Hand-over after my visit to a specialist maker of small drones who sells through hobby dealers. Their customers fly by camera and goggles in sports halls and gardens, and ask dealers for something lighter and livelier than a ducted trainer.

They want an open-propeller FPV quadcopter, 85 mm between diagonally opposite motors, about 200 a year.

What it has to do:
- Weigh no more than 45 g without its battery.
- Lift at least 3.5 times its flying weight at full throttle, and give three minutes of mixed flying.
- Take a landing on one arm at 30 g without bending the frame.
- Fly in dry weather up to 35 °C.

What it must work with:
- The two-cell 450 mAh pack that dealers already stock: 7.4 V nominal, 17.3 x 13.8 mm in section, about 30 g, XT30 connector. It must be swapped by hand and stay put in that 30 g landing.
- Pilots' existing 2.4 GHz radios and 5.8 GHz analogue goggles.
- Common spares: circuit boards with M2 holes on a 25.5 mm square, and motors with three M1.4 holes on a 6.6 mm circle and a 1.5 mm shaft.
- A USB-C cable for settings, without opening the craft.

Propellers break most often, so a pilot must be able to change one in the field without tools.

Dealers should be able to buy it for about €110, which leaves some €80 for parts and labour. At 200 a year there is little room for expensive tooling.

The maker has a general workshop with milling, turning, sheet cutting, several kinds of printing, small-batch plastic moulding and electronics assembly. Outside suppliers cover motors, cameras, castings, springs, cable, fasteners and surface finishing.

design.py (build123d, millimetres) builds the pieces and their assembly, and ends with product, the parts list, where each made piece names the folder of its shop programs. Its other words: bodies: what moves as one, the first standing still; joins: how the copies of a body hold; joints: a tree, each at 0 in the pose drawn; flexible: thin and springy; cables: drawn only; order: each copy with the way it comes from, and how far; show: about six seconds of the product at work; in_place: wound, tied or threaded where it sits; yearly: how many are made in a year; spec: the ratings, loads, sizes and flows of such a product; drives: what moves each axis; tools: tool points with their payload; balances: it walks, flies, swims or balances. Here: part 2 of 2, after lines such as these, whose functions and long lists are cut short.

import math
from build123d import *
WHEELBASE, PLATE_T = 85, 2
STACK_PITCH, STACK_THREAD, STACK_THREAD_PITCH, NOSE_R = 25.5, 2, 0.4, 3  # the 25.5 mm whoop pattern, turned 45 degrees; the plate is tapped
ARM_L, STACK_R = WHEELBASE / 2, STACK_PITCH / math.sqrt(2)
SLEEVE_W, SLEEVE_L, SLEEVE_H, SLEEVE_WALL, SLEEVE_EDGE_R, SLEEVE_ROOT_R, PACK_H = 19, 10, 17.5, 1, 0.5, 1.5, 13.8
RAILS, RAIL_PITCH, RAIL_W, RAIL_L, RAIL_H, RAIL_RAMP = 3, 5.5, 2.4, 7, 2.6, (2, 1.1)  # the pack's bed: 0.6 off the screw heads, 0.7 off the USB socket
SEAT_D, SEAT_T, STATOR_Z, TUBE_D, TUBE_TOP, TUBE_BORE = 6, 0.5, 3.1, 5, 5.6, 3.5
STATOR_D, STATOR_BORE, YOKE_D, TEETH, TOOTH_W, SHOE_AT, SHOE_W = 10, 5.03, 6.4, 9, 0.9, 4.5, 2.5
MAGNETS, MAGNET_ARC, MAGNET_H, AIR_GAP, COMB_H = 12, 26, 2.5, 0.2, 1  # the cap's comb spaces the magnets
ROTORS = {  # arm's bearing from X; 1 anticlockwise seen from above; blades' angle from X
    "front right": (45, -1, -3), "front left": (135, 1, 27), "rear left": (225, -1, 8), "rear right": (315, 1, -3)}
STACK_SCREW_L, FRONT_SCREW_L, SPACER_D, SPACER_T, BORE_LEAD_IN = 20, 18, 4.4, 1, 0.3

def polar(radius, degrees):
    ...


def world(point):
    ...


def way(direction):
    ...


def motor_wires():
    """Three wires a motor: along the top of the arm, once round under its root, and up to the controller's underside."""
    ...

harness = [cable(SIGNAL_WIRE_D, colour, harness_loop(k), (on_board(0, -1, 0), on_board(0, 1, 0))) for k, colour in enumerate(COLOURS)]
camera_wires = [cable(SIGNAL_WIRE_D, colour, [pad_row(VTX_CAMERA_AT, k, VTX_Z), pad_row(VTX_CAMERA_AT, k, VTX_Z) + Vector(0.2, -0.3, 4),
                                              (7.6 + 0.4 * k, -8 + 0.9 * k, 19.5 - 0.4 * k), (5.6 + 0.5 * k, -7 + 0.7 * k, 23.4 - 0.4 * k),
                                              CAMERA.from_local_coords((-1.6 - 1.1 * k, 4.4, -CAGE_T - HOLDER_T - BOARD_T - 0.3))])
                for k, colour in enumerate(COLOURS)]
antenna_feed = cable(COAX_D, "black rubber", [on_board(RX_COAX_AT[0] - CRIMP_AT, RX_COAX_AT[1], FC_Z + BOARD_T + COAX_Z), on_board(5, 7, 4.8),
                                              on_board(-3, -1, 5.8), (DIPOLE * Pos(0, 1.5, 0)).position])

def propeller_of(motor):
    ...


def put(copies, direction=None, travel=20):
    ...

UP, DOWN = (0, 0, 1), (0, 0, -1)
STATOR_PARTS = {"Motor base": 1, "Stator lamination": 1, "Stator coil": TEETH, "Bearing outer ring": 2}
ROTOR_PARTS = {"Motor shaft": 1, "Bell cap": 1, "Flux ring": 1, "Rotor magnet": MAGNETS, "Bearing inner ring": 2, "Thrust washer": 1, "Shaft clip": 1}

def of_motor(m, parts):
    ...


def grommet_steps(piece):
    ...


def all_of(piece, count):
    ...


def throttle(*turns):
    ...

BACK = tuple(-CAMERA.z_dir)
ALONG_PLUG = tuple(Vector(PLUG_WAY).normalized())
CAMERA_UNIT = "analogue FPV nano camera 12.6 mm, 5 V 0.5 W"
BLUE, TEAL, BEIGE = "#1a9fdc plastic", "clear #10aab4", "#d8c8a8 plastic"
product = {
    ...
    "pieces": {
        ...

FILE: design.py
        **{name: {"bought": f"socket head cap screw M2x{length}, threaded to the head", "material": "bolt steel 23MnB4", "finish": "blackened steel",
                  "threads": [{"male": True, "d": STACK_THREAD, "pitch": STACK_THREAD_PITCH, "from": [0, 0, 0], "to": [0, 0, -length]}]}
           for name, length in (("Stack screw", STACK_SCREW_L), ("Front screw", FRONT_SCREW_L))},
        "Stack nut": {"bought": "ISO4032 M2", "material": "PA6", "finish": "black plastic"},  # the nylon grips the thread and keeps the grommets' squeeze
        "Spacer washer": {"bought": "nylon spacer washer 2.2 x 4.4 x 1", "material": "PA6", "finish": "black plastic"},
        "Controller grommet": {"bought": "silicone damping grommet M2 4.5 x 6.5", "material": "silicone", "finish": "#a4a4a0 rubber"},  # drawn as the nuts squeeze it, to 5.8
        "Video grommet": {"bought": "silicone damping grommet M2 4.5 x 6.2", "material": "silicone", "finish": "black rubber"},  # drawn as the nuts squeeze it, to 5.5
        "USB socket": {"bought": "USB-C receptacle, upright, 6.5 high", "finish": "stainless steel", "grams": 0.35},
        "USB tongue": {"bought": "USB-C receptacle, upright, 6.5 high", "finish": "black plastic", "grams": 0.1},
        "Motor socket": {"bought": "wire-to-board socket 1.25 mm, 3 pins, side entry", "material": "PA6", "finish": BEIGE, "grams": 0.1},
        "Video socket": {"bought": "wire-to-board socket 0.8 mm, 6 pins, side entry", "material": "PA6", "finish": BEIGE, "grams": 0.08},
        "Coax plug": {"bought": "U.FL coaxial socket with its plug", "finish": "gold", "grams": 0.06},  # only the socket is soldered; the plug snaps on it and comes off with its antenna
        "Receiver antenna": {"bought": "2.4 GHz T dipole antenna", "finish": "black rubber", "grams": 0.4},
        "Camera lens": {"bought": CAMERA_UNIT, "finish": "black plastic", "grams": 1.0},
        "Camera glass": {"bought": CAMERA_UNIT, "material": "glass", "finish": "#1c2230 plastic", "grams": 0.1},
        "Camera board": {"bought": CAMERA_UNIT, "finish": "#20262a plastic", "grams": 0.6},
        "Battery plug": {"bought": "XT30 male plug 30 A", "material": "PA6", "finish": "#e0a040 plastic", "grams": 0.3},
        "Plug pin": {"bought": "XT30 male plug 30 A", "material": "brass C360", "finish": "gold", "grams": 0.3},
        "Capacitor": {"bought": "electrolytic capacitor 100 uF 16 V, 6.3 x 9", "finish": "#2a2e34 plastic", "grams": 0.45},
        "Capacitor top": {"bought": "electrolytic capacitor 100 uF 16 V, 6.3 x 9", "finish": "aluminium", "grams": 0.01},
        "Red battery wire": {"bought": "silicone wire 20 AWG, red, 11 A, 20 A in bursts", "material": "silicone", "finish": "#d03a34 rubber", "grams": 0.45},
        "Black battery wire": {"bought": "silicone wire 20 AWG, black, 11 A, 20 A in bursts", "material": "silicone", "finish": "black rubber", "grams": 0.45},
        "Wire sleeve": {"bought": "heat-shrink tube 3 mm", "material": "rubber", "finish": "#e8d850 rubber"},
        "Video antenna": {"bought": "5.8 GHz coaxial whip antenna", "finish": "black rubber", "flexible": True, "grams": 0.15},
        "Plug sleeve": {"bought": "heat-shrink tube 12 mm", "material": "rubber", "finish": "black rubber", "grams": 0.25},
    },
    "bodies": {"frame": ["Frame plate-1"], **{f"{name} rotor": [*of_motor(m, ROTOR_PARTS), propeller_of(m)] for m, name in enumerate(ROTORS)}},
    "joins": [
        *([propeller_of(m), f"Motor shaft-{m + 1}", "press"] for m in range(4)),
        *([part, "Flight controller-1", "solder"] for part in ["USB socket-1", "Coax plug-1", *all_of("Motor socket", 4)]),
        *([part, "Video board-1", "solder"] for part in ["Coax plug-2", *all_of("Video socket", 2)]),
        ["Camera lens-1", "Canopy-1", "press"], ["Capacitor-1", "Plug pin-1", "solder"], ["Capacitor-1", "Plug pin-2", "solder"],
        ["Plug sleeve-1", "Battery plug-1", "press"], ["Wire sleeve-1", "Black battery wire-1", "press"],  # shrunk on with hot air
        ["Video antenna-1", "Coax plug-2", "crimp"],  # crimped by the antenna's maker
        ["Receiver antenna-1", "Canopy-1", "snap"],
        *([f"{colour} battery wire-1", end, "solder"] for k, colour in enumerate(("Red", "Black")) for end in (f"Plug pin-{k + 1}", "Flight controller-1")),
    ],
    "joints": [{"name": name, "type": "hinge", "on": "frame", "moves": f"{name} rotor", "at": world(polar(ARM_L, bearing) + Vector(0, 0, STATOR_Z)), "axis": way((0, 0, hand))}
               for name, (bearing, hand, _) in ROTORS.items()],
    # 20,000 rpm a volt is 0.48 mN m an ampere: 4.2 A rated, 8.4 A peak. At 50,000 rpm that is 2.5 V of back EMF and 0.6 V in winding, leads and bridge,
    # or 43 % of the pack's 7.4 V; the controller scales full throttle to those 3.1 V.
    # A propeller then lifts about 0.7 N, and the four of them four times the craft with its pack; it hovers at 24,000 rpm on 0.9 mN m.
    "drives": [{"joint": name, "by": [f"Stator coil-{m * TEETH + 1}", f"Rotor magnet-{m * MAGNETS + 1}"], "rated": 0.002, "peak": 0.004, "speed": 300000, "brake": False}
               for m, name in enumerate(ROTORS)],
    "tools": [{"on": "Battery sleeve-1", "at": world((0, 0, -PLATE_T - SLEEVE_WALL - RAIL_H - PACK_H / 2)), "payload_kg": 0.03}],  # the pack
    "balances": True,
    # Battery rail: 2S pack on the XT30 plug, 6 to 8.4 V, 3 A in a hover and 15 A at full throttle; 20 AWG lead to the controller's J1, 100 uF at the plug.
    #   The shunt R9 and U8 measure it, and Q1 opens the bridges' high sides from 16.5 A, whatever the firmware asks.
    # 5 V rails: a TPS62163 on each board, 1 A each; the video board's feeds the camera (0.1 A). USB feeds only the controller's logic, through a diode;
    #   the TVS arrays U9 and U10 guard its data pair and its CC lines.
    # 3.3 V rails: TLV75733s; 0.15 A for processor, gyro and receiver, 0.04 A for the speed controllers (from the pack alone), 0.25 A for transmitter and display.
    # Motors: each has its own speed controller, U11 to U14, with three half bridges of 50 A transistors, which lose 0.8 W at 8.4 A,
    #   and three 28 AWG wires to pads J11 to J14; no brake, no encoder: the rotor's angle is read from its back EMF, and a blocked rotor is switched off.
    # Sensors: gyro and accelerometer U4 on the controller's SPI bus; camera on four wires (ground, 5 V, video, menu) to the video board's J2.
    # Video board: four wires (ground, battery behind the 1 A fuse F1, serial pair) from the controller's J3; whip antenna on its U.FL socket.
    # Stop: no button. The pilot's disarm switch, or a lost link, reaches the receiver through the dipole's coax on J5 and cuts all four bridges;
    #   the plug is the only isolator. R4 and R5 read the pack's volts; the on-screen display and the radio warn when it is low.
    "cables": [*motor_wires(), *harness, *camera_wires, antenna_feed],
    "order": [
        {"group": "controller", "steps": [put("Flight controller-1"), put(["USB socket-1", "USB tongue-1"], DOWN),
                                          put([*all_of("Motor socket", 4), "Coax plug-1"], UP), *grommet_steps("Controller grommet")]},
        {"group": "video", "steps": [put("Video board-1"), put([*all_of("Video socket", 2), "Coax plug-2"], UP), *grommet_steps("Video grommet")]},
        {"group": "camera", "steps": [put("Canopy-1"), {"put": ["Camera lens-1", "Camera glass-1", "Camera board-1"],
                                                        "path": [way(Vector(BACK) * 7.3), way((0, -3.4, 0)), way((25, 0, 0))]}]},
        # The lead's wires are soldered in, and bent to this shape on the craft
        {"group": "lead", "steps": [put(["Battery plug-1", "Plug pin-1", "Plug pin-2"]), put(["Capacitor-1", "Capacitor top-1"], ALONG_PLUG),
                                    *({"put": [copy], "in_place": "threaded"} for copy in ("Red battery wire-1", "Black battery wire-1", "Wire sleeve-1", "Plug sleeve-1"))]},
        put("Frame plate-1"),
        put(["Battery sleeve-1", *all_of("Spacer washer", 2)], DOWN),
        put([*all_of("Stack screw", 3), "Front screw-1"], DOWN, 30),  # they thread into the plate and stand fast for the boards
        put("@controller", UP, 30),  # the motors hang on it: their leads are soldered to its underside on the bench, and the joints varnished
        *(put(of_motor(m, STATOR_PARTS | ROTOR_PARTS), UP) for m in range(4)),  # each is passed once round its arm, which takes up its leads
        put(all_of("Motor screw", 12), DOWN),
        put("@lead", DOWN), put("Receiver antenna-1", UP), put("@video", UP), put("@camera", UP),
        {"put": ["Video antenna-1"], "in_place": "threaded"}, put(all_of("Stack nut", 4), UP),
        put([propeller_of(m) for m in range(4)], UP),
    ],
    "show": [
        {"move": throttle(1, 1, 1, 1), "seconds": 1.2},
        {"move": throttle(4, 4, 4, 4), "seconds": 1.4, "steady": True},
        {"move": throttle(5, 7, 7, 5), "seconds": 1.2, "steady": True},
        {"move": throttle(6, 8, 10, 8), "seconds": 1.2, "steady": True},
        {"move": throttle(9, 9, 13, 9), "seconds": 1.2, "steady": True},
    ],
    "spec": {"grams": 38, "volts": 7.4,
             "loads": [{"on": "Frame plate-1", "newtons": 20, "way": way(UP), "at": world(polar(ARM_L, 45) + Vector(0, 0, -PLATE_T))}]},  # a landing on one arm at 30 g
}
